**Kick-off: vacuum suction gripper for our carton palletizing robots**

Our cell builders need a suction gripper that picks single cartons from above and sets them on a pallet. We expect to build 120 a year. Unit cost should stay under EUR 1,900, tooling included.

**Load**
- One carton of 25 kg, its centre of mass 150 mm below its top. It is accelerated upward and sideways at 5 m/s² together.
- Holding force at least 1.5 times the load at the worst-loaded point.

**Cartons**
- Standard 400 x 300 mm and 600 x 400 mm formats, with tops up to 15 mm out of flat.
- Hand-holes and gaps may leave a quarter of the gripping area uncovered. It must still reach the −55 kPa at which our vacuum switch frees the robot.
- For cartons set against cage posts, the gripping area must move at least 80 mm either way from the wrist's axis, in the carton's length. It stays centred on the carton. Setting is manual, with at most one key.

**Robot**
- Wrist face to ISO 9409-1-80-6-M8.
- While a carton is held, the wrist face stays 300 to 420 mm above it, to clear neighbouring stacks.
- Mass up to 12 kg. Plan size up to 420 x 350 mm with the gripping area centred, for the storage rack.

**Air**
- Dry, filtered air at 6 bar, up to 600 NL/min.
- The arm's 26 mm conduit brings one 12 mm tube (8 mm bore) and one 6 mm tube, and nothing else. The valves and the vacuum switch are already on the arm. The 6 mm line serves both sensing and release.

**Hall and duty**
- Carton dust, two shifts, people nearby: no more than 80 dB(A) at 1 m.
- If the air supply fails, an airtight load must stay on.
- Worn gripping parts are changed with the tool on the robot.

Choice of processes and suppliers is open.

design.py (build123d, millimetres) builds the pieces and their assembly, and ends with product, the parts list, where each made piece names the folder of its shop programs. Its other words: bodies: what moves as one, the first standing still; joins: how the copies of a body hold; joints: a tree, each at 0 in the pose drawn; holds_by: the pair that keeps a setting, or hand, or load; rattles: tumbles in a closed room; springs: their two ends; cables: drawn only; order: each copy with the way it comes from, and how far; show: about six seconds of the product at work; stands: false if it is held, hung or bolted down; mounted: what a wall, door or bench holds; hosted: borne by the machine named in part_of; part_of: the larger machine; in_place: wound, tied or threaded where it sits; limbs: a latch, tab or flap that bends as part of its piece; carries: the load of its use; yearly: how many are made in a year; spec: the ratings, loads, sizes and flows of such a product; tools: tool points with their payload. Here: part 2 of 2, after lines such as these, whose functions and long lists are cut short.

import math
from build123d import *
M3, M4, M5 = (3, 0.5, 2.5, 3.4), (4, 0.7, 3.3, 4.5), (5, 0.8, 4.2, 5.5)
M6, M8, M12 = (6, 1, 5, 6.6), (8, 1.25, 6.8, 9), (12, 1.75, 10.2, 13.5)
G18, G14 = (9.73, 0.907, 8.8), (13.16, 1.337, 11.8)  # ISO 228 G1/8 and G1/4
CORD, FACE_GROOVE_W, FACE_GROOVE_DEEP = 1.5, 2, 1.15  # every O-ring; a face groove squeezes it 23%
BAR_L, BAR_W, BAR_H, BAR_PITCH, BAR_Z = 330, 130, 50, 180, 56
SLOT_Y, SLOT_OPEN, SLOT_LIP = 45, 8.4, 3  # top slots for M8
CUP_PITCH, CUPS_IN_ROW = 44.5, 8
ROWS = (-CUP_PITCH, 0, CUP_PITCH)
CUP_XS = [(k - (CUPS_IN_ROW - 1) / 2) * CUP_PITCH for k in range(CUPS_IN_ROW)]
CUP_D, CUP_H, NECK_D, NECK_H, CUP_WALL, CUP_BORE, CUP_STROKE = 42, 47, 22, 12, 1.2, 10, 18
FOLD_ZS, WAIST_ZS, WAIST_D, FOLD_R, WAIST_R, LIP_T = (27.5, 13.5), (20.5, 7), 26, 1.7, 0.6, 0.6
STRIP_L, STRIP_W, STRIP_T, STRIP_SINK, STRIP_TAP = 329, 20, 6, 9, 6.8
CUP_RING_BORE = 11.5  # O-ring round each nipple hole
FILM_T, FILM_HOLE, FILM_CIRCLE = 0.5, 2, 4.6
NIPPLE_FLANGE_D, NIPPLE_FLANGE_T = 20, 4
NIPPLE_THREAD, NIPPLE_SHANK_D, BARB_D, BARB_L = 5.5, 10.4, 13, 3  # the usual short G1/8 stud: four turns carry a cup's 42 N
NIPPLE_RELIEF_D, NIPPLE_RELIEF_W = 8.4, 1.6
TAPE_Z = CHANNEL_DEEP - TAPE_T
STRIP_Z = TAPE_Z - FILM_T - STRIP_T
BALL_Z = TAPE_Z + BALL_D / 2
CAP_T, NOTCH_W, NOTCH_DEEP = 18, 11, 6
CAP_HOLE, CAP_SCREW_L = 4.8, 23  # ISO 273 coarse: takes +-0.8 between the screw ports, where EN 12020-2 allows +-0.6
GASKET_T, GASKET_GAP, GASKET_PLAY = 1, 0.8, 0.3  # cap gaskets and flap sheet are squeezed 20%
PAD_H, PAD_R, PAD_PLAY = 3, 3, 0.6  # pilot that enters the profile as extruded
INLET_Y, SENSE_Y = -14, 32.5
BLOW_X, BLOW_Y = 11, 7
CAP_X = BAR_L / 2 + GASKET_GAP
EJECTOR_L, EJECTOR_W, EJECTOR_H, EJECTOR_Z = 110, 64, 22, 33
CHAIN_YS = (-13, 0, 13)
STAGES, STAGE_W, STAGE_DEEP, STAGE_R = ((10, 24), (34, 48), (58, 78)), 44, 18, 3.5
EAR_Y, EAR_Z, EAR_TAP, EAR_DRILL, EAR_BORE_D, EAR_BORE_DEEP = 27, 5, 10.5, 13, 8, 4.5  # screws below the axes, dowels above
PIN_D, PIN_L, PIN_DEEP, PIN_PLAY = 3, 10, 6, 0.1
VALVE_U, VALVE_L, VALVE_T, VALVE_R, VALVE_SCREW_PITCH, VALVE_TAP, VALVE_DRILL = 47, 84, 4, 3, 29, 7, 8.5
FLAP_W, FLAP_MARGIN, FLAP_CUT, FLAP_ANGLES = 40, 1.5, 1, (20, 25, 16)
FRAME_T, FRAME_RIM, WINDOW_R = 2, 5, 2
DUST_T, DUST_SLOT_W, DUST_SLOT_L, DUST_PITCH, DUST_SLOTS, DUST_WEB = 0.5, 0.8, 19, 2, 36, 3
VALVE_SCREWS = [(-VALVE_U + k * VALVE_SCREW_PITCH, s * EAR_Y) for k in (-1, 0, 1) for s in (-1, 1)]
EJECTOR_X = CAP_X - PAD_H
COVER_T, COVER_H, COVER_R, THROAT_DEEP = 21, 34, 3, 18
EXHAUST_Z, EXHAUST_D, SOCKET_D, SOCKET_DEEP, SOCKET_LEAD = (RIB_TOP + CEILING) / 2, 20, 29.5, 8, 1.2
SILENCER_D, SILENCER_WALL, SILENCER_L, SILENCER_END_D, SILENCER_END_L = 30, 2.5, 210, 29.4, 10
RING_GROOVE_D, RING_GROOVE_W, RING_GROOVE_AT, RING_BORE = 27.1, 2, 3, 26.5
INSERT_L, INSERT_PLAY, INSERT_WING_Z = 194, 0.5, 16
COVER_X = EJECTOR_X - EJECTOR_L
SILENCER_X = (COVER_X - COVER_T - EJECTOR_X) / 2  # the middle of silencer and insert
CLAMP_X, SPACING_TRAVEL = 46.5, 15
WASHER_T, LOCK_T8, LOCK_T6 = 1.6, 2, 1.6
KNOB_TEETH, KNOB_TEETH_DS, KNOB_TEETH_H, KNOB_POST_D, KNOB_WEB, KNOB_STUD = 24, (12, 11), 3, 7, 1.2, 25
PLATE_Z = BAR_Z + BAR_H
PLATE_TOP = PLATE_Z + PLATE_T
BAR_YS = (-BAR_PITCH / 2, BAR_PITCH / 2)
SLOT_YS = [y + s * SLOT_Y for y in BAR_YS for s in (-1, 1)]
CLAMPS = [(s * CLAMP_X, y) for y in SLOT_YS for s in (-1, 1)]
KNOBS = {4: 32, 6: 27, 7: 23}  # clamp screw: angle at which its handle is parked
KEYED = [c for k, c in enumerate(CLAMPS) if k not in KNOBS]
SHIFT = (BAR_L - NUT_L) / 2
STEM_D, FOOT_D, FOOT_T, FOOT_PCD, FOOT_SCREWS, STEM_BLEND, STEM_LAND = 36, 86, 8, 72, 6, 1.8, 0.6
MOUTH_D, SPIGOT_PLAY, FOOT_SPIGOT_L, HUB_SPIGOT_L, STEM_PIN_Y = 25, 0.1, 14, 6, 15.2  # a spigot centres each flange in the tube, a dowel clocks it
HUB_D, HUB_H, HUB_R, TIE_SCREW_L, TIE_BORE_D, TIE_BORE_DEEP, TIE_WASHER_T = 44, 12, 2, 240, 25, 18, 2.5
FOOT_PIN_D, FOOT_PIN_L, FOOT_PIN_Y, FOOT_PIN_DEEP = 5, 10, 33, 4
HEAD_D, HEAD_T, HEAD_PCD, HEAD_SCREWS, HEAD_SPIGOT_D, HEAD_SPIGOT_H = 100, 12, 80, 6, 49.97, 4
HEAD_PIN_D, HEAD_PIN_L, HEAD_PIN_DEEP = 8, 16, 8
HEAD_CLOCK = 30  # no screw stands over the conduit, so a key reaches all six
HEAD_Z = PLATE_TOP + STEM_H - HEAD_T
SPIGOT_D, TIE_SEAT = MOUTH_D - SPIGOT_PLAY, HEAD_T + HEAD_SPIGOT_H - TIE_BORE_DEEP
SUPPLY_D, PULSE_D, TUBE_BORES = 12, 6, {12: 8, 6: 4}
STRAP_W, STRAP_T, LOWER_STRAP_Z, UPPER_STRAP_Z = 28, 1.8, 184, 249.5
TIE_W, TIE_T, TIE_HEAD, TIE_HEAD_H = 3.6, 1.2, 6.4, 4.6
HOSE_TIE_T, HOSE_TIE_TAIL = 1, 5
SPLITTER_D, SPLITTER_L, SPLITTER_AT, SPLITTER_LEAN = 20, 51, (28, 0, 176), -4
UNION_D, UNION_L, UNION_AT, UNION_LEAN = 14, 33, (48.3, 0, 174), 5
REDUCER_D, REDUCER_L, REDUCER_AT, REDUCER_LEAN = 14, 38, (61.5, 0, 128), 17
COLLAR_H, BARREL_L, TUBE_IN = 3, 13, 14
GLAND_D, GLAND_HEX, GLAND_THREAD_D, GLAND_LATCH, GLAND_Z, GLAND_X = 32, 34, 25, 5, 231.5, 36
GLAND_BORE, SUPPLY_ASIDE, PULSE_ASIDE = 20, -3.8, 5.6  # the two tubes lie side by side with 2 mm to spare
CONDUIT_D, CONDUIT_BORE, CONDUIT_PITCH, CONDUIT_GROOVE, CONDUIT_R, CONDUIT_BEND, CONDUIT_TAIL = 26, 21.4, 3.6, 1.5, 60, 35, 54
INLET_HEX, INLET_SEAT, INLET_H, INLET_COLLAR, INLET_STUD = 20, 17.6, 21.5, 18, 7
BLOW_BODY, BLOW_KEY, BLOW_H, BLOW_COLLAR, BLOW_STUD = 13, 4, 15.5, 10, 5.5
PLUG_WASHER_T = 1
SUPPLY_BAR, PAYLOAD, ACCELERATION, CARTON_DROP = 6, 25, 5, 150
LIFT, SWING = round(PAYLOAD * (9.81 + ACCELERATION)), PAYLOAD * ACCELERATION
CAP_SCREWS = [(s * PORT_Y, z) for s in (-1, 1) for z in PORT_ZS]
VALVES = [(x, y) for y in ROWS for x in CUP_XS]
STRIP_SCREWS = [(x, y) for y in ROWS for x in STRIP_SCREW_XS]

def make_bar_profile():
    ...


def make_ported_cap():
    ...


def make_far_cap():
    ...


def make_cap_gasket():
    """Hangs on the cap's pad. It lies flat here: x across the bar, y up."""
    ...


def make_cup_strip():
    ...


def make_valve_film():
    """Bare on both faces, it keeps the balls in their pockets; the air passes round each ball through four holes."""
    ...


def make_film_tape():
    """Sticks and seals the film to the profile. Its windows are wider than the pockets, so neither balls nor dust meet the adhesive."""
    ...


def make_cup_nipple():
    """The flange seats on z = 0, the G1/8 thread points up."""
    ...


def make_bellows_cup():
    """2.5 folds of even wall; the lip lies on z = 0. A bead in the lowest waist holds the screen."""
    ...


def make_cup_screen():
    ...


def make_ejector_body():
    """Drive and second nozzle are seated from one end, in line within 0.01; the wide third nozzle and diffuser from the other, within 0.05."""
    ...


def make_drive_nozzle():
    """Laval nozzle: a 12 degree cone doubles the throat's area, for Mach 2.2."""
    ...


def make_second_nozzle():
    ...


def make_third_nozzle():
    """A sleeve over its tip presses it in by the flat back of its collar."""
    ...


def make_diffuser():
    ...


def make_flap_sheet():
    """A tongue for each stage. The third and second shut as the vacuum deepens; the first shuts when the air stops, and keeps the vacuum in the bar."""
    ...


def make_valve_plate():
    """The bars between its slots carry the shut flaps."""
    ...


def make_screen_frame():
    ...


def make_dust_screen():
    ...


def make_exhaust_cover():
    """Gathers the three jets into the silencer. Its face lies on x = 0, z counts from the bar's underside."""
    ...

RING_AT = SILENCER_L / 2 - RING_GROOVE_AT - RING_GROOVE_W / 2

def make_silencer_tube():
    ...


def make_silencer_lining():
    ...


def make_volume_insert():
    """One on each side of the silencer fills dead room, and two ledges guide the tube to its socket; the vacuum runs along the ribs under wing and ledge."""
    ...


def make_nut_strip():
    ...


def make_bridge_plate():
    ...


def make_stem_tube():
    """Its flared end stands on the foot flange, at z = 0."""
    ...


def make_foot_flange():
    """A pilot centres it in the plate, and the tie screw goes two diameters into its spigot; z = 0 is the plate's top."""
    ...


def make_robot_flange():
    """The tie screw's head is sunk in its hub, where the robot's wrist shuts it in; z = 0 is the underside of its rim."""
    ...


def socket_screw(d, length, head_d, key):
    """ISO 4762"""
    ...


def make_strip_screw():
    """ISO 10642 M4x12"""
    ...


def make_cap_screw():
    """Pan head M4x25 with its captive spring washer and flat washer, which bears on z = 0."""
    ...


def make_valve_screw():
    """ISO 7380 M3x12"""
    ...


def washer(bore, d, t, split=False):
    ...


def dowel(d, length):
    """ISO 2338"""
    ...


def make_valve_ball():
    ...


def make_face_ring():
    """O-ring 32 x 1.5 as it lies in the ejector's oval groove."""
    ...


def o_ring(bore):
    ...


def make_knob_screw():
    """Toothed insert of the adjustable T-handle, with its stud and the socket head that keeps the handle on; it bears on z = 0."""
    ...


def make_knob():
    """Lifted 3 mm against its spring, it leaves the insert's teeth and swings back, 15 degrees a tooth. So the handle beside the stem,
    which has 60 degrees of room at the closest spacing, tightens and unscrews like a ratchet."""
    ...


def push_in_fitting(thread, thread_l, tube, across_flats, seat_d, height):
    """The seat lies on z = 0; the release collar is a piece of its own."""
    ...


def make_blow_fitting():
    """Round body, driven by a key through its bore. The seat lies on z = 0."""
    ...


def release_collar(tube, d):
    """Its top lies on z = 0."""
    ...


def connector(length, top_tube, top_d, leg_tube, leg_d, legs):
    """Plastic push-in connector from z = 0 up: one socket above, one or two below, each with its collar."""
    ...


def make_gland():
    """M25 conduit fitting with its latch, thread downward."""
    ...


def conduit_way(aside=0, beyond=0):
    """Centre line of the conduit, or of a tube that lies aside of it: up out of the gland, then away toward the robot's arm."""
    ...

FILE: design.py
def make_conduit():
    way = conduit_way()
    with BuildPart() as conduit:
        with BuildSketch(Plane(origin=way @ 0, z_dir=way % 0)):
            Circle(CONDUIT_D / 2 - CONDUIT_GROOVE)
            Circle(CONDUIT_BORE / 2, mode=Mode.SUBTRACT)
        sweep(path=way)
        ridge = washer(CONDUIT_D - 2 * CONDUIT_GROOVE - 0.8, CONDUIT_D, CONDUIT_PITCH / 2)
        steps = [(k + 0.25) * CONDUIT_PITCH / way.length for k in range(int(way.length / CONDUIT_PITCH))]
        with Locations(*[Plane(origin=way @ s, z_dir=way % s) for s in steps]):
            add(ridge)
    return conduit.part


def air_tube(d, edges):
    """Polyurethane tube along its way."""
    way = Wire(edges)
    with BuildPart() as tube:
        with BuildSketch(Plane(origin=way @ 0, z_dir=way % 0)):
            Circle(d / 2)
            Circle(TUBE_BORES[d] / 2, mode=Mode.SUBTRACT)
        sweep(path=way)
    return tube.part


def leaning(at, lean, along):
    """A point on the axis of a connector that leans toward the stem."""
    return Vector(at) + Vector(-math.sin(math.radians(lean)), 0, math.cos(math.radians(lean))) * along


def make_supply_tube():
    way, top, axis = conduit_way(SUPPLY_ASIDE, TUBE_IN), leaning(SPLITTER_AT, SPLITTER_LEAN, SPLITTER_L), leaning((0, 0, 0), SPLITTER_LEAN, 1)
    return air_tube(SUPPLY_D, [Line(top - axis * TUBE_IN, top), Spline(top, way @ 0, tangents=(axis, (0, 0, 1))), *way.edges()])


def make_pulse_tube():
    way, top, axis = conduit_way(PULSE_ASIDE, TUBE_IN), leaning(UNION_AT, UNION_LEAN, UNION_L), leaning((0, 0, 0), UNION_LEAN, 1)
    past_splitter = leaning(SPLITTER_AT, SPLITTER_LEAN, SPLITTER_L - COLLAR_H - 1) + Vector((SPLITTER_D + PULSE_D) / 2 + 0.2, 0, 0)
    in_gland = (GLAND_X + (GLAND_BORE - PULSE_D) / 2 - 0.1, 0, GLAND_Z)
    return air_tube(PULSE_D, [Line(top - axis * TUBE_IN, top), Spline(top, past_splitter, in_gland, way @ 0, tangents=(axis, (0, 0, 1))), *way.edges()])


def make_link_tube():
    low, low_axis = leaning(REDUCER_AT, REDUCER_LEAN, REDUCER_L), leaning((0, 0, 0), REDUCER_LEAN, 1)
    high, high_axis = Vector(UNION_AT), leaning((0, 0, 0), UNION_LEAN, 1)
    return air_tube(PULSE_D, [Line(low - low_axis * TUBE_IN, low), Spline(low, high, tangents=(low_axis, high_axis)), Line(high, high + high_axis * TUBE_IN)])


def taut(circles, t):
    """The face inside a band that is drawn taut round circles (x, y, r), listed anticlockwise, and t further out."""
    def touching(a, b):
        span = math.dist(a[:2], b[:2])
        angle = math.atan2(b[1] - a[1], b[0] - a[0]) - math.acos((a[2] - b[2]) / span)
        return [(c[0] + (c[2] + t) * math.cos(angle), c[1] + (c[2] + t) * math.sin(angle)) for c in (a, b)]

    runs = [touching(a, b) for a, b in zip(circles, [*circles[1:], circles[0]])]
    with BuildSketch(mode=Mode.PRIVATE) as face:
        with BuildLine():
            for run, following in zip(runs, [*runs[1:], runs[0]]):
                line = Line(*run)
                TangentArc(run[1], following[0], tangent=line % 1)
        make_face()
    return face.sketch


WRAP = (0, 0, STEM_D / 2 + STRAP_T)  # each strap goes once round the stem, then round the bundle
SPLITTER_X = leaning(SPLITTER_AT, SPLITTER_LEAN, LOWER_STRAP_Z - SPLITTER_AT[2]).X
LOWER_BUNDLE = [WRAP, (SPLITTER_X, -SPLITTER_D / 2, SPLITTER_D / 2), (leaning(UNION_AT, UNION_LEAN, LOWER_STRAP_Z - UNION_AT[2]).X, 0, UNION_D / 2),
                (SPLITTER_X, SPLITTER_D / 2, SPLITTER_D / 2)]
UPPER_BUNDLE = [WRAP, (GLAND_X, 0, GLAND_D / 2)]


def strap(bundle):
    with BuildPart() as band:
        with BuildSketch():
            add(taut(bundle, STRAP_T))
            add(taut(bundle, 0), mode=Mode.SUBTRACT)
            Circle(WRAP[2] + 0.1)
            Circle(STEM_D / 2, mode=Mode.SUBTRACT)
        extrude(amount=STRAP_W)
    return band.part


def make_lower_tie():
    with BuildPart() as tie:
        with BuildSketch():
            add(taut(LOWER_BUNDLE, STRAP_T + TIE_T))
            add(taut(LOWER_BUNDLE, STRAP_T), mode=Mode.SUBTRACT)
        extrude(amount=TIE_W / 2, both=True)
        with Locations((SPLITTER_X / 2, SPLITTER_D + STRAP_T + TIE_HEAD_H / 2, 0)):
            Box(TIE_HEAD, TIE_HEAD_H, TIE_HEAD)
    return tie.part


UPPER_TIE_X, UPPER_TIE_Y, UPPER_TIE_ZS, UPPER_TIE_R = 20.2, 19.8, (237.5, 281), 6


def make_upper_tie():
    """Goes round the upper strap between stem and gland, and draws it tight."""
    low, high = UPPER_TIE_ZS
    with BuildPart() as tie:
        with BuildSketch(Plane.YZ):
            with Locations((0, (low + high) / 2)):
                RectangleRounded(2 * (UPPER_TIE_Y + TIE_T), high - low + 2 * TIE_T, UPPER_TIE_R + TIE_T)
                RectangleRounded(2 * UPPER_TIE_Y, high - low, UPPER_TIE_R, mode=Mode.SUBTRACT)
        extrude(amount=TIE_W / 2, both=True)
        with Locations((0, -UPPER_TIE_Y - TIE_HEAD_H / 2 - 0.3, UPPER_STRAP_Z + STRAP_W / 2)):
            Box(TIE_HEAD, TIE_HEAD_H, TIE_HEAD)
    return tie.part


def in_bars(*places):
    """The same places in the front bar and in the rear bar."""
    return [Location((0, y, BAR_Z)) * place for y in BAR_YS for place in places]


def in_ejectors(*places):
    return in_bars(*[Location((EJECTOR_X, 0, EJECTOR_Z)) * place for place in places])


def on_circle(d, count, z, start=0):
    return [Rot(0, 0, start + k * 360 / count) * Pos(d / 2, 0, z) for k in range(count)]


RIGHT, LEFT, FLIP = Rot(0, 90, 0), Rot(0, -90, 0), Rot(180, 0, 0)
ENDS = (Rot(0, 0, 0), Rot(0, 0, 180))
PORT_X = CAP_X + CAP_T / 2
VALVE_Z = -EJECTOR_H / 2 - VALVE_T
CUP_Z = STRIP_Z - NIPPLE_FLANGE_T - CUP_H

if __name__ == "__main__":
    bar, ported_cap, far_cap, gasket = make_bar_profile(), make_ported_cap(), make_far_cap(), make_cap_gasket()
    strip, film, nipple, cup, cup_screen, ball = make_cup_strip(), make_valve_film(), make_cup_nipple(), make_bellows_cup(), make_cup_screen(), make_valve_ball()
    ejector, cover, silencer, lining, insert = make_ejector_body(), make_exhaust_cover(), make_silencer_tube(), make_silencer_lining(), make_volume_insert()
    drive, second, third, diffuser = make_drive_nozzle(), make_second_nozzle(), make_third_nozzle(), make_diffuser()
    flaps, valve_plate, frame, dust_screen = make_flap_sheet(), make_valve_plate(), make_screen_frame(), make_dust_screen()
    face_ring, silencer_ring, pin, nut, knob = make_face_ring(), o_ring(RING_BORE), dowel(PIN_D, PIN_L), make_nut_strip(), make_knob()
    cup_ring, screw_ring = o_ring(CUP_RING_BORE), o_ring(EAR_BORE_D - 2 * CORD)
    m4, m6, m8, plug = socket_screw(4, 25, 7, 3), socket_screw(6, 20, 10, 5), socket_screw(8, 25, 13, 6), socket_screw(5, 8, 8.5, 4)
    m8_long, strip_screw, valve_screw = socket_screw(8, 30, 13, 6), make_strip_screw(), make_valve_screw()
    washer6, washer8, lock6, lock8 = washer(6.4, 12, WASHER_T), washer(8.4, 16, WASHER_T), washer(6.7, 9.9, LOCK_T6, True), washer(8.7, 12.7, LOCK_T8, True)
    cap_screw, knob_screw, plug_washer, tape = make_cap_screw(), make_knob_screw(), washer(5.3, 10, PLUG_WASHER_T), make_film_tape()
    inlet, inlet_collar = push_in_fitting(G14, INLET_STUD, SUPPLY_D, INLET_HEX, INLET_SEAT, INLET_H), release_collar(SUPPLY_D, INLET_COLLAR)
    blow, blow_collar = make_blow_fitting(), release_collar(PULSE_D, BLOW_COLLAR)
    assembly = Compound(children=[
        Pos(0, 0, PLATE_Z) * make_bridge_plate(),  # Bridge plate-1
        Pos(0, 0, PLATE_TOP + FOOT_T) * make_stem_tube(),  # Stem tube-1
        Pos(0, 0, PLATE_TOP) * make_foot_flange(),  # Foot flange-1
        Pos(0, 0, HEAD_Z) * make_robot_flange(),  # Robot flange-1
        Pos(0, 0, HEAD_Z + TIE_SEAT) * washer(13, 24, TIE_WASHER_T),  # Tie washer-1
        Pos(0, 0, HEAD_Z + TIE_SEAT + TIE_WASHER_T) * socket_screw(12, TIE_SCREW_L, 18, 10),  # Tie screw-1
        *[Pos(0, STEM_PIN_Y, z) * pin for z in (PLATE_TOP + FOOT_T - PIN_DEEP, HEAD_Z - HUB_H + PIN_DEEP - PIN_L)],  # Stem dowel
        Pos(0, FOOT_PIN_Y, PLATE_TOP + FOOT_PIN_DEEP - FOOT_PIN_L) * dowel(FOOT_PIN_D, FOOT_PIN_L),  # Foot dowel-1
        Pos(-HEAD_PCD / 2, 0, HEAD_Z + HEAD_T - HEAD_PIN_DEEP) * dowel(HEAD_PIN_D, HEAD_PIN_L),  # Robot dowel-1
        *[p * washer6 for p in on_circle(FOOT_PCD, FOOT_SCREWS, PLATE_TOP + FOOT_T)],  # Foot washer
        *[p * lock6 for p in on_circle(FOOT_PCD, FOOT_SCREWS, PLATE_TOP + FOOT_T + WASHER_T)],  # Foot spring washer
        *[p * m6 for p in on_circle(FOOT_PCD, FOOT_SCREWS, PLATE_TOP + FOOT_T + WASHER_T + LOCK_T6)],  # Foot screw
        *[p * FLIP * washer8 for p in on_circle(HEAD_PCD, HEAD_SCREWS, HEAD_Z, HEAD_CLOCK)],  # Robot washer
        *[p * FLIP * lock8 for p in on_circle(HEAD_PCD, HEAD_SCREWS, HEAD_Z - WASHER_T, HEAD_CLOCK)],  # Robot spring washer
        *[p * FLIP * m8 for p in on_circle(HEAD_PCD, HEAD_SCREWS, HEAD_Z - WASHER_T - LOCK_T8, HEAD_CLOCK)],  # Robot screw
        *[Pos(0, y, PLATE_Z - SLOT_LIP) * nut for y in SLOT_YS],  # Nut strip
        *[Pos(x, y, PLATE_TOP) * washer8 for x, y in KEYED],  # Clamp washer
        *[Pos(x, y, PLATE_TOP + WASHER_T) * lock8 for x, y in KEYED],  # Clamp spring washer
        *[Pos(x, y, PLATE_TOP + WASHER_T + LOCK_T8) * m8_long for x, y in KEYED],  # Clamp screw
        *[Pos(*CLAMPS[k], PLATE_TOP) * washer8 for k in KNOBS],  # Knob washer
        *[Pos(*CLAMPS[k], PLATE_TOP + WASHER_T) * Rot(0, 0, angle) * knob_screw for k, angle in KNOBS.items()],  # Knob screw
        *[Pos(*CLAMPS[k], PLATE_TOP + WASHER_T) * Rot(0, 0, angle) * knob for k, angle in KNOBS.items()],  # Clamp knob
        *[p * bar for p in in_bars(Pos())],  # Bar profile
        *[p * ported_cap for p in in_bars(Pos(CAP_X, 0, 0))],  # Ported cap
        *[p * far_cap for p in in_bars(ENDS[1] * Pos(CAP_X, 0, 0))],  # Far cap
        *[p * gasket for p in in_bars(*[end * Plane.YZ.offset((BAR_L + GASKET_GAP - GASKET_T) / 2).location for end in ENDS])],  # Cap gasket
        *[p * cap_screw for p in in_bars(*[end * Pos(CAP_X + CAP_T - NOTCH_DEEP, y, z) * RIGHT for end in ENDS for y, z in CAP_SCREWS])],  # Cap screw
        *[p * inlet for p in in_bars(Pos(PORT_X, INLET_Y, BAR_H))],  # Inlet fitting
        *[p * inlet_collar for p in in_bars(Pos(PORT_X, INLET_Y, BAR_H + INLET_H))],  # Inlet collar
        *[p * blow for p in in_bars(Pos(CAP_X + BLOW_X, BLOW_Y, BAR_H))],  # Blow-off fitting
        *[p * blow_collar for p in in_bars(Pos(CAP_X + BLOW_X, BLOW_Y, BAR_H + BLOW_H))],  # Blow-off collar
        *[p * plug_washer for p in in_bars(Pos(PORT_X, SENSE_Y, BAR_H))],  # Plug washer
        *[p * plug for p in in_bars(Pos(PORT_X, SENSE_Y, BAR_H + PLUG_WASHER_T))],  # Sensing plug
        *[p * ball for p in in_bars(*[Pos(x, y, BALL_Z) for x, y in VALVES])],  # Valve ball
        *[p * tape for p in in_bars(*[Pos(0, y, TAPE_Z) for y in ROWS])],  # Film tape
        *[p * film for p in in_bars(*[Pos(0, y, TAPE_Z - FILM_T) for y in ROWS])],  # Valve film
        *[p * strip for p in in_bars(*[Pos(0, y, STRIP_Z) for y in ROWS])],  # Cup strip
        *[p * cup_ring for p in in_bars(*[Pos(x, y, STRIP_Z + STRIP_T - FACE_GROOVE_DEEP / 2) for x, y in VALVES])],  # Cup O-ring
        *[p * strip_screw for p in in_bars(*[Pos(x, y, STRIP_Z) * FLIP for x, y in STRIP_SCREWS])],  # Strip screw
        *[p * nipple for p in in_bars(*[Pos(x, y, STRIP_Z) for x, y in VALVES])],  # Cup nipple
        *[p * cup for p in in_bars(*[Pos(x, y, CUP_Z) for x, y in VALVES])],  # Bellows cup
        *[p * cup_screen for p in in_bars(*[Pos(x, y, CUP_Z + WAIST_ZS[1]) for x, y in VALVES])],  # Cup screen
        *[p * insert for p in in_bars(*[Pos(SILENCER_X, 0, 0) * end for end in ENDS])],  # Volume insert
        *[p * ejector for p in in_ejectors(Pos())],  # Ejector body
        *[p * drive for p in in_ejectors(*[Pos(0, y, 0) * LEFT for y in CHAIN_YS])],  # Drive nozzle
        *[p * second for p in in_ejectors(*[Pos(0, y, 0) * LEFT for y in CHAIN_YS])],  # Second nozzle
        *[p * third for p in in_ejectors(*[Pos(0, y, 0) * LEFT for y in CHAIN_YS])],  # Third nozzle
        *[p * diffuser for p in in_ejectors(*[Pos(0, y, 0) * LEFT for y in CHAIN_YS])],  # Diffuser
        *[p * flaps for p in in_ejectors(Pos(0, 0, VALVE_Z + VALVE_T))],  # Flap sheet
        *[p * valve_plate for p in in_ejectors(Pos(0, 0, VALVE_Z))],  # Valve plate
        *[p * frame for p in in_ejectors(Pos(0, 0, VALVE_Z - FRAME_T))],  # Screen frame
        *[p * dust_screen for p in in_ejectors(Pos(0, 0, VALVE_Z - FRAME_T - DUST_T))],  # Dust screen
        *[p * valve_screw for p in in_ejectors(*[Pos(x, y, VALVE_Z - FRAME_T - DUST_T) * FLIP for x, y in VALVE_SCREWS])],  # Valve screw
        *[p * pin for p in in_ejectors(*[Pos(x, s * EAR_Y, EAR_Z) * way for x, way in ((-PIN_DEEP, RIGHT), (PIN_DEEP - EJECTOR_L, LEFT)) for s in (-1, 1)])],  # Ejector dowel
        *[p * face_ring for p in in_ejectors(*[Plane.YZ.offset(x).location for x in (-FACE_GROOVE_DEEP / 2, FACE_GROOVE_DEEP / 2 - EJECTOR_L)])],  # Ejector O-ring
        *[p * m4 for p in in_ejectors(*[Pos(PAD_H + CAP_T - EAR_BORE_DEEP, s * EAR_Y, -EAR_Z) * RIGHT for s in (-1, 1)])],  # Ejector screw
        *[p * screw_ring for p in in_ejectors(*[Pos(FACE_GROOVE_DEEP / 2, s * EAR_Y, -EAR_Z) * RIGHT for s in (-1, 1)])],  # Screw O-ring
        *[p * m4 for p in in_ejectors(*[Pos(EAR_BORE_DEEP - EJECTOR_L - COVER_T, s * EAR_Y, -EAR_Z) * LEFT for s in (-1, 1)])],  # Cover screw
        *[p * cover for p in in_bars(Pos(COVER_X, 0, 0))],  # Exhaust cover
        *[p * silencer for p in in_bars(Pos(SILENCER_X, 0, EXHAUST_Z) * RIGHT)],  # Silencer tube
        *[p * lining for p in in_bars(Pos(SILENCER_X, 0, EXHAUST_Z) * RIGHT)],  # Silencer lining
        *[p * silencer_ring for p in in_bars(*[Pos(SILENCER_X + s * RING_AT, 0, EXHAUST_Z) * RIGHT for s in (1, -1)])],  # Silencer O-ring
        Pos(SPLITTER_AT) * Rot(0, -SPLITTER_LEAN, 0) * connector(SPLITTER_L, SUPPLY_D, SPLITTER_D, SUPPLY_D, SPLITTER_D, 2),  # Supply splitter-1
        Pos(UNION_AT) * Rot(0, -UNION_LEAN, 0) * connector(UNION_L, PULSE_D, UNION_D, PULSE_D, UNION_D, 1),  # Blow-off union-1
        Pos(REDUCER_AT) * Rot(0, -REDUCER_LEAN, 0) * connector(REDUCER_L, PULSE_D, UNION_D, PULSE_D, REDUCER_D, 2),  # Blow-off splitter-1
        make_supply_tube(),  # Supply tube-1
        make_pulse_tube(),  # Blow-off tube-1
        make_link_tube(),  # Link tube-1
        Pos(GLAND_X, 0, GLAND_Z) * make_gland(),  # Conduit gland-1
        make_conduit(),  # Conduit-1
        Pos(0, 0, LOWER_STRAP_Z) * strap(LOWER_BUNDLE),  # Lower strap-1
        Pos(0, 0, UPPER_STRAP_Z) * strap(UPPER_BUNDLE),  # Upper strap-1
        Pos(0, 0, LOWER_STRAP_Z + STRAP_W / 2) * make_lower_tie(),  # Lower cable tie-1
        Pos(UPPER_TIE_X, 0, 0) * make_upper_tie(),  # Upper cable tie-1
    ])


def each(name, per_bar, bar, first=0, count=None):
    """Names of a piece's copies in the front (0) or rear (1) bar."""
    return [f"{name}-{bar * per_bar + k + 1}" for k in range(first, first + (count or per_bar))]


def numbered(name, first, last):
    return [f"{name}-{k}" for k in range(first, last + 1)]


def put(copies, way, travel):
    return {"put": copies, "from": way, "travel": travel}


def thread(size, start, end, male=False):
    return {"male": male, "d": size[0], "pitch": size[1], "from": list(start), "to": list(end)}


SIDES, CUPS = ("front", "rear"), len(VALVES)
KEYED_SET, KNOB_SET = ("Clamp washer", "Clamp spring washer", "Clamp screw"), ("Knob washer", "Knob screw", "Clamp knob")
PER_BAR = {"Bar profile": 1, "Ported cap": 1, "Far cap": 1, "Cap gasket": 2, "Cap screw": 8, "Volume insert": 2,
           "Inlet fitting": 1, "Inlet collar": 1, "Blow-off fitting": 1, "Blow-off collar": 1, "Sensing plug": 1, "Plug washer": 1,
           "Valve ball": CUPS, "Film tape": 3, "Valve film": 3, "Cup strip": 3, "Cup O-ring": CUPS, "Strip screw": 12, "Cup nipple": CUPS, "Bellows cup": CUPS,
           "Ejector body": 1, "Drive nozzle": 3, "Second nozzle": 3, "Third nozzle": 3, "Diffuser": 3, "Ejector dowel": 4, "Ejector O-ring": 2, "Ejector screw": 2, "Screw O-ring": 2,
           "Flap sheet": 1, "Valve plate": 1, "Screen frame": 1, "Dust screen": 1, "Valve screw": 6,
           "Exhaust cover": 1, "Cover screw": 2, "Silencer tube": 1, "Silencer lining": 1, "Silencer O-ring": 2}
ABOVE, BELOW, FROM_RIGHT, FROM_LEFT = [0, 0, 1], [0, 0, -1], [1, 0, 0], [-1, 0, 0]


def bar_steps(b):
    """One bar, built and leak-tested on the bench."""
    def of(name, first=0, count=None):
        return each(name, PER_BAR[name], b, first, count)

    ejector_steps = [
        {"put": of("Ejector body")},
        put(of("Second nozzle"), FROM_RIGHT, 45), put(of("Drive nozzle"), FROM_RIGHT, 25), put(of("Third nozzle"), FROM_LEFT, 75), put(of("Diffuser"), FROM_LEFT, 45),
        put(of("Flap sheet"), BELOW, 20), put(of("Valve plate"), BELOW, 20), put(of("Screen frame"), BELOW, 20), put(of("Dust screen"), BELOW, 20), put(of("Valve screw"), BELOW, 20),
        put(of("Ejector dowel", 2, 2), FROM_LEFT, 15), put(of("Ejector O-ring", 1, 1), FROM_LEFT, 15), put(of("Exhaust cover"), FROM_LEFT, 20), put(of("Cover screw"), FROM_LEFT, 30),
        put(of("Ejector dowel", 0, 2), FROM_RIGHT, 15), put(of("Ejector O-ring", 0, 1) + of("Screw O-ring"), FROM_RIGHT, 15), put(of("Ported cap"), FROM_RIGHT, 20), put(of("Ejector screw"), FROM_RIGHT, 35),
        put(of("Cap gasket", 0, 1), FROM_LEFT, 150)]
    silencer_steps = [{"put": of("Silencer tube")}, put(of("Silencer lining"), FROM_LEFT, SILENCER_L + 5),
                      put(of("Silencer O-ring", 0, 1), FROM_RIGHT, 10), put(of("Silencer O-ring", 1, 1), FROM_LEFT, 10)]
    rails = [{"group": f"{SIDES[b]} rail {k + 1}", "steps": [{"put": of("Cup strip", k, 1)}, put(of("Cup O-ring", k * CUPS_IN_ROW, CUPS_IN_ROW), ABOVE, 10)]} for k in range(len(ROWS))]
    return [
        *rails, {"group": f"{SIDES[b]} ejector", "steps": ejector_steps}, {"group": f"{SIDES[b]} silencer", "steps": silencer_steps},
        {"group": f"{SIDES[b]} bar", "steps": [
            {"put": of("Bar profile")},
            put(of("Valve ball"), BELOW, 15), put(of("Film tape"), BELOW, 15), put(of("Valve film"), BELOW, 15), *[put([f"@{rail['group']}"], BELOW, 15) for rail in rails],
            put(of("Strip screw"), BELOW, 20), put(of("Cup nipple"), BELOW, 15),
            put(each("Nut strip", 2, b), FROM_LEFT, BAR_L), put([f"@{SIDES[b]} ejector"], FROM_RIGHT, 150), put(of("Cap screw", 0, 4), FROM_RIGHT, 35),
            put(of("Volume insert"), FROM_LEFT, INSERT_L + 10), put([f"@{SIDES[b]} silencer"], FROM_LEFT, SILENCER_L + 5),
            put(of("Cap gasket", 1, 1), FROM_LEFT, 15), put(of("Far cap"), FROM_LEFT, 15), put(of("Cap screw", 4, 4), FROM_LEFT, 35),
            put(of("Plug washer"), ABOVE, 15), put(of("Sensing plug"), ABOVE, 15),
            put(of("Blow-off fitting") + of("Blow-off collar"), ABOVE, 15), put(of("Inlet fitting") + of("Inlet collar"), ABOVE, 15),
            put(of("Bellows cup"), BELOW, 25), put(each("Cup screen", CUPS, b), BELOW, 15)]}]


def bar_joins(b):
    body = f"Ejector body-{b + 1}"
    pressed = [c for name in ("Drive nozzle", "Second nozzle", "Third nozzle", "Diffuser", "Ejector dowel") for c in each(name, PER_BAR[name], b)]
    return [*[[c, body, "press"] for c in pressed],
            *[[tape, c, "glue"] for tape, film in zip(each("Film tape", len(ROWS), b), each("Valve film", len(ROWS), b)) for c in (f"Bar profile-{b + 1}", film)],  # sticky on both faces
            *[[c, n, "press"] for c, n in zip(each("Bellows cup", CUPS, b), each("Cup nipple", CUPS, b))]]  # stretched over the barb


def bar_joints(b):
    side, y = SIDES[b], BAR_YS[b]
    return [
        {"name": f"{side} shift", "type": "slide", "on": ("frame", "rear clamps")[b], "moves": f"{side} bar", "at": [0, y, PLATE_Z], "axis": [1, 0, 0], "range": [-SHIFT, SHIFT],
         "holds_by": [f"Nut strip-{2 * b + 1}", f"Bar profile-{b + 1}"]},
        # Each cup folds and tilts by itself, with no guide, until its folds lie on each other; a bar's 24 move as one slide
        {"name": f"{side} bellows", "type": "slide", "on": f"{side} bar", "moves": f"{side} lips", "at": [0, y, 0], "axis": [0, 0, 1], "range": [0, CUP_STROKE], "holds_by": "load"}]


def bar_flaps(b):
    """Air that a stage draws lifts its tongue off the valve plate."""
    return [{"name": f"{SIDES[b]} flap {k + 1}", "of": f"Flap sheet-{b + 1}", "range": [0, angle], "axis": [0, 1, 0],
             "at": [EJECTOR_X - u0 - FLAP_MARGIN, BAR_YS[b], BAR_Z + EJECTOR_Z + VALVE_Z + VALVE_T + GASKET_T / 2],
             "box": [[FLAP_MARGIN - u1 - FLAP_CUT / 2, -(FLAP_W + FLAP_CUT) / 2, -1], [-u0 - FLAP_MARGIN, (FLAP_W + FLAP_CUT) / 2, GASKET_T + 1]]}
            for k, ((u0, u1), angle) in enumerate(zip(STAGES, FLAP_ANGLES))]


# Hoses from the splitters to the caps: places and headings along each loop; each is long enough for its bar's full shift
HOSE_BEND, SUPPLY_SPLAYS = 3.25, (0.02, 0.18)  # radius of the first bend in diameters, and its lean along x
# Where each thin hose is tied to its large one: z runs along the hoses, x toward the thin one
HOSE_PITCH = (SUPPLY_D + PULSE_D) / 2
HOSE_TIES = [Plane(origin=(143, -111, 173), z_dir=(16, 8, -8), x_dir=(-5, 5, -5)), Plane(origin=(115, 117, 193), z_dir=(18, -6, 0), x_dir=(2, 6, -6))]
TIED = [[(list(tie.origin + tie.x_dir * x), list(tie.z_dir)) for x in (0, HOSE_PITCH)] for tie in HOSE_TIES]

SUPPLY_LOOPS = ([((20, -105, 137), (3, -18, -2)), ((30, -135, 142), (11, -16, 8)), ((51, -149, 156), (17, -3, 10)), ((87, -142, 174), (20, 7, 5)),
                 TIED[0][0], ((164, -105, 156), (11, 2, -17))],
                [((46, 94, 148), (10, 16, 8)), ((71, 119, 173), (13, 7, 13)), TIED[1][0], ((161, 86, 168), (11, -8, -17))])
BRANCH_LOOPS = ([((65, -76, 116), (0, -20, 3)), ((68, -106, 125), (5, -16, 11)), ((82, -123, 146), (13, -4, 15)), ((106, -119, 165), (17, 5, 8)),
                 TIED[0][1], ((164, -90, 149), (12, 8, -15))],
                [((70, 72, 136), (1, 16, 12)), ((77, 112, 160), (6, 14, 12)), ((93, 126, 179), (15, 3, 11)), TIED[1][1],
                 ((145, 112, 180), (16, -7, -8)), ((167, 102, 157), (9, -5, -17))])


def hose(d, start, heading, toward, loop, bar, end):
    """A quarter turn out of the splitter, then the free loop, whose far half goes with the bar."""
    along, aside, r = Vector(heading), Vector(toward).normalized(), HOSE_BEND * d
    turns = [(math.sin(math.radians(a)), math.cos(math.radians(a))) for a in (0, 30, 60, 90)]
    bend = [["frame", list(Vector(start) + (along * s + aside * (1 - c)) * r), list(along * c + aside * s)] for s, c in turns]
    return {"d": d, "finish": "clear", "through": [*bend, *[["frame" if k < 2 else bar, at, way] for k, (at, way) in enumerate(loop)], [bar, end, BELOW]]}


def hose_tie(b):
    tie, flank = HOSE_TIES[b], math.degrees(math.acos((SUPPLY_D - PULSE_D) / 2 / HOSE_PITCH))
    large, thin, loop = (0, SUPPLY_D), (HOSE_PITCH, PULSE_D), []
    for (x, d), angles in ((large, (180, 235, -flank)), (thin, (-flank, 0, flank)), (large, (flank, 125, 180))):
        for angle in angles:
            out = tie.x_dir.rotate(Axis((0, 0, 0), tie.z_dir), angle)
            loop.append((tie.origin + tie.x_dir * x + out * (d + HOSE_TIE_T) / 2, tie.z_dir.cross(out)))
    end, way = loop[-1]
    return {"d": HOSE_TIE_T, "finish": "natural white nylon", "through": [[f"{SIDES[b]} bar", list(at), list(way)] for at, way in (*loop, (end + way * HOSE_TIE_TAIL, way))]}


def hoses(b):
    side, bar = 2 * b - 1, f"{SIDES[b]} bar"
    return [hose(SUPPLY_D, (SPLITTER_AT[0], side * SPLITTER_D / 2, SPLITTER_AT[2]), -leaning((0, 0, 0), SPLITTER_LEAN, 1), (SUPPLY_SPLAYS[b], side, 0), SUPPLY_LOOPS[b], bar,
                 (PORT_X, BAR_YS[b] + INLET_Y, PLATE_Z + INLET_H)),
            hose(PULSE_D, (REDUCER_AT[0], side * REDUCER_D / 2, REDUCER_AT[2]), -leaning((0, 0, 0), REDUCER_LEAN, 1), (0, side, 0), BRANCH_LOOPS[b], bar,
                 (CAP_X + BLOW_X, BAR_YS[b] + BLOW_Y, PLATE_Z + BLOW_H))]


def bar_flows(b):
    """Supply through the nozzles to the outlet, suction from a cup past the flaps to the outlet, and the thin line, which senses the vacuum and blows off."""
    y, top = BAR_YS[b], PLATE_Z + COLLAR_H
    outlet, cup, thin_port = [1 - CAP_X - CAP_T, y, BAR_Z + EXHAUST_Z], [CUP_XS[0], y + ROWS[0], 2], [CAP_X + BLOW_X, y + BLOW_Y, top]
    lifted = {flap["name"]: flap["range"][1] for flap in bar_flaps(b)}
    return [{"of": "air", "bar": SUPPLY_BAR, "in": [PORT_X, y + INLET_Y, top], "out": outlet, "bore": 1},
            {"of": "air", "bar": 0.75, "in": cup, "out": outlet, "bore": 0.8, "open": lifted, "shut": dict.fromkeys(lifted, 0)},  # 0.75 bar below the atmosphere
            {"of": "air", "bar": 0.5, "in": thin_port, "out": cup, "bore": 0.8}]  # 6 bar in the hose; cups and exhaust keep the chamber under 0.5


def both_bars(**values):
    return {f"{side} {name.replace('_', ' ')}": value for side in SIDES for name, value in values.items()}


# Suction on, the bellows draw the carton up while the flaps shut in turn, then the blow-off lets it go
GRIP = [{"move": both_bars(flap_1=FLAP_ANGLES[0], flap_2=FLAP_ANGLES[1], flap_3=FLAP_ANGLES[2]), "seconds": 0.2}, {"move": both_bars(bellows=CUP_STROKE, flap_3=0), "seconds": 0.7},
        {"move": both_bars(flap_2=0), "seconds": 0.3}, {"move": both_bars(flap_1=0), "seconds": 0.3}, {"move": both_bars(bellows=0), "seconds": 0.5}]


def made(folder, material, finish, **more):
    return {"folder": folder, "material": material, "finish": finish, **more}


def bought(name, material, finish, grams, **more):
    return {"bought": name, "material": material, "finish": finish, "grams": grams, **more}


AL, SILVER, BLACK = "aluminium 6061-T6", "aluminium", "black anodised"
INLET_NAME = "compact one-touch connector, G1/4 with O-ring for 12 mm tube, hexagon 20, 10 bar"
BLOW_NAME = "round one-touch connector, G1/8 with O-ring for 6 mm tube, hexagon socket 4, 10 bar"
KNOB_NAME = "adjustable T-handle M8 x 25, 73 mm, flat, 24 teeth, lift to set back"
LOCK_WASHER8 = bought("spring lock washer M8, DIN 7980, square section, 8.1 x 12.7 x 2", "stainless steel", "stainless steel", 1)

product = {
    "name": "Twin-bar vacuum gripper for palletizing",
    "yearly": 120,
    "pieces": {
        "Bridge plate": made("bridge_plate", AL, SILVER),
        "Stem tube": made("stem_tube", AL, SILVER),
        "Foot flange": made("foot_flange", AL, SILVER),
        "Robot flange": made("robot_flange", AL, SILVER),
        "Nut strip": made("nut_strip", "mild steel S235", "zinc steel"),
        "Bar profile": made("bar_profile", "aluminium 6063-T6", SILVER),
        "Ported cap": made("ported_cap", AL, BLACK),
        "Far cap": made("far_cap", AL, BLACK),
        "Cap gasket": made("cap_gasket", "rubber NBR", "black rubber"),
        "Valve film": made("valve_film", "PET", "white plastic"),
        "Film tape": made("film_tape", "PET", "clear"),
        "Cup strip": made("cup_strip", AL, BLACK, threads=[thread(G18, (x, 0, 0), (x, 0, STRIP_T)) for x in CUP_XS]),
        "Cup nipple": made("cup_nipple", AL, BLACK, threads=[thread(G18, (0, 0, NIPPLE_RELIEF_W), (0, 0, NIPPLE_THREAD), True)]),  # sealed and locked with thread sealant
        "Bellows cup": made("bellows_cup", "rubber NBR", "#0540c8 rubber", flexible=True),  # 55 Shore A, blown off its core while hot
        "Volume insert": made("volume_insert", "foam", "light grey foam"),  # rigid closed-cell PVC foam
        "Ejector body": made("ejector_body", AL, "aluminium"),
        "Drive nozzle": made("drive_nozzle", "brass C360", "brass"),
        "Second nozzle": made("second_nozzle", "brass C360", "brass"),
        "Third nozzle": made("third_nozzle", "brass C360", "brass"),
        "Diffuser": made("diffuser", "brass C360", "brass"),
        "Flap sheet": made("flap_sheet", "rubber NBR", "black rubber"),
        "Valve plate": made("valve_plate", "aluminium 5052-H32", "aluminium"),
        "Screen frame": made("screen_frame", "aluminium 5052-H32", "aluminium"),
        "Dust screen": made("dust_screen", "stainless steel 304", "stainless steel"),
        "Exhaust cover": made("exhaust_cover", AL, "aluminium"),
        "Silencer tube": made("silencer_tube", AL, "aluminium"),
        "Silencer lining": made("silencer_lining", "foam", "dark grey foam"),  # soft open-cell polyurethane
        "Foot dowel": {"bought": "ISO2338 5x10"},
        "Stem dowel": {"bought": "ISO2338 3x10"},
        "Tie washer": {"bought": "ISO7089 M12", "finish": "zinc steel"},  # 300 HV
        "Tie screw": {"bought": "ISO4762 M12x240", "finish": "zinc steel"},  # class 8.8, set with medium threadlocker
        "Robot dowel": {"bought": "ISO2338 8x16"},
        "Ejector dowel": {"bought": "ISO2338 3x10"},
        "Foot washer": {"bought": "ISO7089 M6", "finish": "stainless steel"},
        "Foot spring washer": bought("spring lock washer M6, DIN 7980, square section, 6.1 x 9.9 x 1.6", "stainless steel", "stainless steel", 0.5),
        "Foot screw": {"bought": "ISO4762 M6x20", "finish": "stainless steel"},
        "Robot washer": {"bought": "ISO7089 M8", "finish": "stainless steel"},
        "Robot spring washer": LOCK_WASHER8,
        "Robot screw": {"bought": "ISO4762 M8x25", "finish": "stainless steel", "hosted": True},
        "Clamp washer": {"bought": "ISO7089 M8", "finish": "stainless steel"},
        "Clamp spring washer": LOCK_WASHER8,
        "Clamp screw": {"bought": "ISO4762 M8x30", "finish": "stainless steel"},
        "Knob washer": {"bought": "ISO7089 M8", "finish": "stainless steel"},
        "Knob screw": bought(KNOB_NAME, "stainless steel", "stainless steel", 16, threads=[thread(M8, (0, 0, 0), (0, 0, -KNOB_STUD), True)]),
        "Clamp knob": bought(KNOB_NAME, "PA6-GF30", "black plastic", 8),
        # The M3 and M4 screws are set with medium threadlocker.
        "Cap screw": bought("cross-recessed pan head screw M4x25 with captive spring and flat washers, DIN 6900", "stainless steel", "stainless steel", 3.8,
                            threads=[thread(M4, (0, 0, 0), (0, 0, -CAP_SCREW_L), True)]),
        "Ejector screw": {"bought": "ISO4762 M4x25", "finish": "stainless steel"},
        "Cover screw": {"bought": "ISO4762 M4x25", "finish": "stainless steel"},
        "Strip screw": {"bought": "ISO10642 M4x12", "finish": "stainless steel"},
        "Valve screw": {"bought": "ISO7380 M3x12", "finish": "stainless steel"},
        "Sensing plug": {"bought": "ISO4762 M5x8", "finish": "blackened steel"},  # a gauge takes its place for a bar's leak test
        "Plug washer": {"bought": "NYLON M5", "finish": "black plastic"},
        "Valve ball": {"bought": "BALL 5", "finish": "stainless steel", "rattles": True},  # about 15 L/min lifts it 3 mm onto its seat, its weight brings it back
        "Cup screen": bought("suction cup filter screen 23 mm, stainless mesh", "stainless steel", "stainless steel", 0.5),
        "Ejector O-ring": bought("O-ring 32 x 1.5 NBR", "rubber NBR", "black rubber", 0.25),
        "Silencer O-ring": {"bought": "ORING 26.5x1.5", "material": "rubber NBR"},
        "Screw O-ring": {"bought": "ORING 5x1.5", "material": "rubber NBR"},
        "Cup O-ring": {"bought": "ORING 11.5x1.5", "material": "rubber NBR"},
        "Inlet fitting": bought(INLET_NAME, "brass", "nickel", 33, threads=[thread(G14, (0, 0, 0), (0, 0, -INLET_STUD), True)]),
        "Inlet collar": bought(INLET_NAME, "pom", "white plastic", 0.9),
        "Blow-off fitting": bought(BLOW_NAME, "brass", "nickel", 11, threads=[thread(G18, (0, 0, 0), (0, 0, -BLOW_STUD), True)]),
        "Blow-off collar": bought(BLOW_NAME, "pom", "white plastic", 0.3),
        "Supply splitter": bought("push-in Y connector, 12 mm tube, 10 bar", "PBT", "light grey plastic", 28),
        "Blow-off union": bought("push-in straight union, 6 mm tube, 10 bar", "PBT", "light grey plastic", 6),
        "Blow-off splitter": bought("push-in Y connector, 6 mm tube, 10 bar", "PBT", "light grey plastic", 10),
        "Supply tube": bought("polyurethane air tube 12 x 8, 10 bar", "TPU", "clear", 13, tube=SUPPLY_D),
        "Blow-off tube": bought("polyurethane air tube 6 x 4, 10 bar", "TPU", "clear", 3.7, tube=PULSE_D),
        "Link tube": bought("polyurethane air tube 6 x 4, 10 bar, 38 long", "TPU", "clear", 0.7, tube=PULSE_D),
        "Conduit gland": bought("conduit fitting M25, straight, nylon, 20 mm bore", "PA6", "black plastic", 20),
        "Conduit": bought("corrugated nylon conduit NW22, 26 x 21.4", "PA6", "black plastic", 10),
        "Lower strap": bought("hook-and-loop strap 28 x 350", "fabric", "black fabric", 6),
        "Upper strap": bought("hook-and-loop strap 28 x 330", "fabric", "black fabric", 6),
        "Lower cable tie": bought("nylon cable tie, 3.6 wide and 300 long, drawn round the lower strap", "pa66", "natural white nylon", 1.2),
        "Upper cable tie": bought("nylon cable tie, 3.6 wide and 200 long, drawn across the upper strap", "pa66", "natural white nylon", 1),
    },
    "bodies": {
        "frame": [],
        "rear clamps": [*each("Nut strip", 2, 1), *[f"{name}-{len(KEYED)}" for name in KEYED_SET], *[c for name in KNOB_SET for c in numbered(name, 1, len(KNOBS))]],
        **{f"{side} bar": [c for name, count in PER_BAR.items() for c in each(name, count, b)] for b, side in enumerate(SIDES)},
        **{f"{side} lips": each("Cup screen", CUPS, b) for b, side in enumerate(SIDES)},
    },
    "joins": [
        ["Foot dowel-1", "Bridge plate-1", "press"], ["Stem dowel-1", "Foot flange-1", "press"],
        ["Stem dowel-2", "Robot flange-1", "press"], ["Robot dowel-1", "Robot flange-1", "press"],
        *bar_joins(0), *bar_joins(1),
        # The straps close by hook and loop, the ties by their ratchets
        *[["Lower strap-1", c, "tie"] for c in ("Stem tube-1", "Supply splitter-1", "Blow-off union-1")], ["Lower cable tie-1", "Lower strap-1", "tie"],
        *[["Upper strap-1", c, "tie"] for c in ("Stem tube-1", "Conduit gland-1")], ["Upper cable tie-1", "Upper strap-1", "tie"],
        # A latch holds the conduit, and a collet each tube; all come out again by hand
        ["Conduit-1", "Conduit gland-1", "press"], ["Supply tube-1", "Supply splitter-1", "press"], ["Blow-off tube-1", "Blow-off union-1", "press"],
        ["Link tube-1", "Blow-off union-1", "press"], ["Link tube-1", "Blow-off splitter-1", "press"],
    ],
    # Spacing and shifts are set by hand with the four M8 screws of that bar loosened, and stay clamped at work.
    "joints": [
        {"name": "spacing", "type": "slide", "on": "frame", "moves": "rear clamps", "at": [0, BAR_YS[1], PLATE_Z], "axis": [0, 1, 0], "range": [-SPACING_TRAVEL, 0],
         "holds_by": [f"Clamp washer-{len(KEYED)}", "Bridge plate-1"]},
        *bar_joints(0), *bar_joints(1)],
    # Each cup is its own return spring and hangs at its free length.
    "springs": [{"copy": c, "from": [f"{side} bar", [x, BAR_YS[b] + y, CUP_H]], "to": [f"{side} lips", [x, BAR_YS[b] + y, 0]]}
                for b, side in enumerate(SIDES) for c, (x, y) in zip(each("Bellows cup", CUPS, b), VALVES)],
    "limbs": [*bar_flaps(0), *bar_flaps(1)],
    # Supplies: the tool has no electrics; its two 24 V valves and its vacuum switch sit on the robot's arm.
    # Suction: dry, filtered air at 6 bar, 500 NL/min from a normally open valve through the 12 mm tube, its splitter and one 12 mm hose to each ejector.
    # Sensing and blow-off share the 6 mm tube, its splitter and one 6 mm hose to each vacuum chamber. At rest a 3/2 valve joins this line to the vacuum switch,
    # a dead end; to release, it shuts the switch off and sends a 6 bar pulse. The switch frees the robot at -55 kPa; with one bar open it reads about -53.
    "cables": [*hoses(0), *hoses(1), hose_tie(0), hose_tie(1)],
    "order": [
        {"group": "foot", "steps": [{"put": ["Foot flange-1"]}, put(["Stem dowel-1"], ABOVE, 25)]},
        {"group": "head", "steps": [{"put": ["Robot flange-1"]}, put(["Stem dowel-2"], BELOW, 20), put(["Robot dowel-1"], ABOVE, 20)]},
        *bar_steps(0), *bar_steps(1),
        {"put": ["Bridge plate-1"]}, put(["Foot dowel-1"], ABOVE, 15), put(["@foot"], ABOVE, 15),
        *[put([c], ABOVE, 25) for name in ("Foot washer", "Foot spring washer", "Foot screw") for c in numbered(name, 1, FOOT_SCREWS)],
        put(["Stem tube-1"], ABOVE, 25), put(["@head"], ABOVE, 20), put(["Tie washer-1"], ABOVE, 30), put(["Tie screw-1"], ABOVE, TIE_SCREW_L + 30),
        put(["@front bar"], BELOW, 30), put(["@rear bar"], BELOW, 30),
        *[put(numbered(name, 1, len(KEYED)), ABOVE, 35) for name in KEYED_SET], put(numbered("Knob washer", 1, len(KNOBS)), ABOVE, 35),
        *[put([f"Knob screw-{n + 1}", f"Clamp knob-{n + 1}"], ABOVE, 35) for n in range(len(KNOBS))],
        {"group": "air lines", "steps": [
            {"put": ["Conduit gland-1"]}, put(["Conduit-1"], ABOVE, 30), {"put": ["Supply tube-1"], "in_place": "threaded"}, {"put": ["Blow-off tube-1"], "in_place": "threaded"},
            put(["Supply splitter-1"], list(-leaning((0, 0, 0), SPLITTER_LEAN, 1)), 20), put(["Blow-off union-1"], [1, 0, -1], 20), {"put": ["Link tube-1"], "in_place": "threaded"},
            put(["Blow-off splitter-1"], list(-leaning((0, 0, 0), REDUCER_LEAN, 1)), 20)]},
        put(["@air lines"], FROM_RIGHT, 40),
        *[{"put": [c], "in_place": "wound"} for c in ("Upper strap-1", "Lower strap-1")], *[{"put": [c], "in_place": "tied"} for c in ("Upper cable tie-1", "Lower cable tie-1")],
        *[put([c], BELOW, 30) for name in ("Robot washer", "Robot spring washer", "Robot screw") for c in numbered(name, 1, HEAD_SCREWS)],
    ],
    "show": [*GRIP, {"move": {"front shift": SHIFT / 2, "rear shift": -SHIFT / 2, "spacing": -SPACING_TRAVEL}, "seconds": 1.2},
             *GRIP, {"move": {"front shift": 0, "rear shift": 0, "spacing": 0}, "seconds": 1.2}],
    "tools": [{"on": "Bridge plate-1", "at": [0, 0, 0], "payload_kg": PAYLOAD}],
    "stands": False, "mounted": ["Robot flange-1"], "part_of": "palletizing robot",
    "carries": [{"on": ["Bar profile-1", "Bar profile-2"], "newtons": LIFT}],  # the load comes through cups, nipples and strips
    "spec": {"grams": 9500, "size": [368, 312, None], "mates": [["Robot flange-1", "PCD 80"]], "flows": [*bar_flows(0), *bar_flows(1)],
             "loads": [{"on": "Bar profile-1", "newtons": LIFT, "way": BELOW, "at": [0, BAR_YS[0], BAR_Z]},
                       {"on": "Bridge plate-1", "newtons": SWING, "way": FROM_RIGHT, "at": [0, 0, -CARTON_DROP]}]},
}
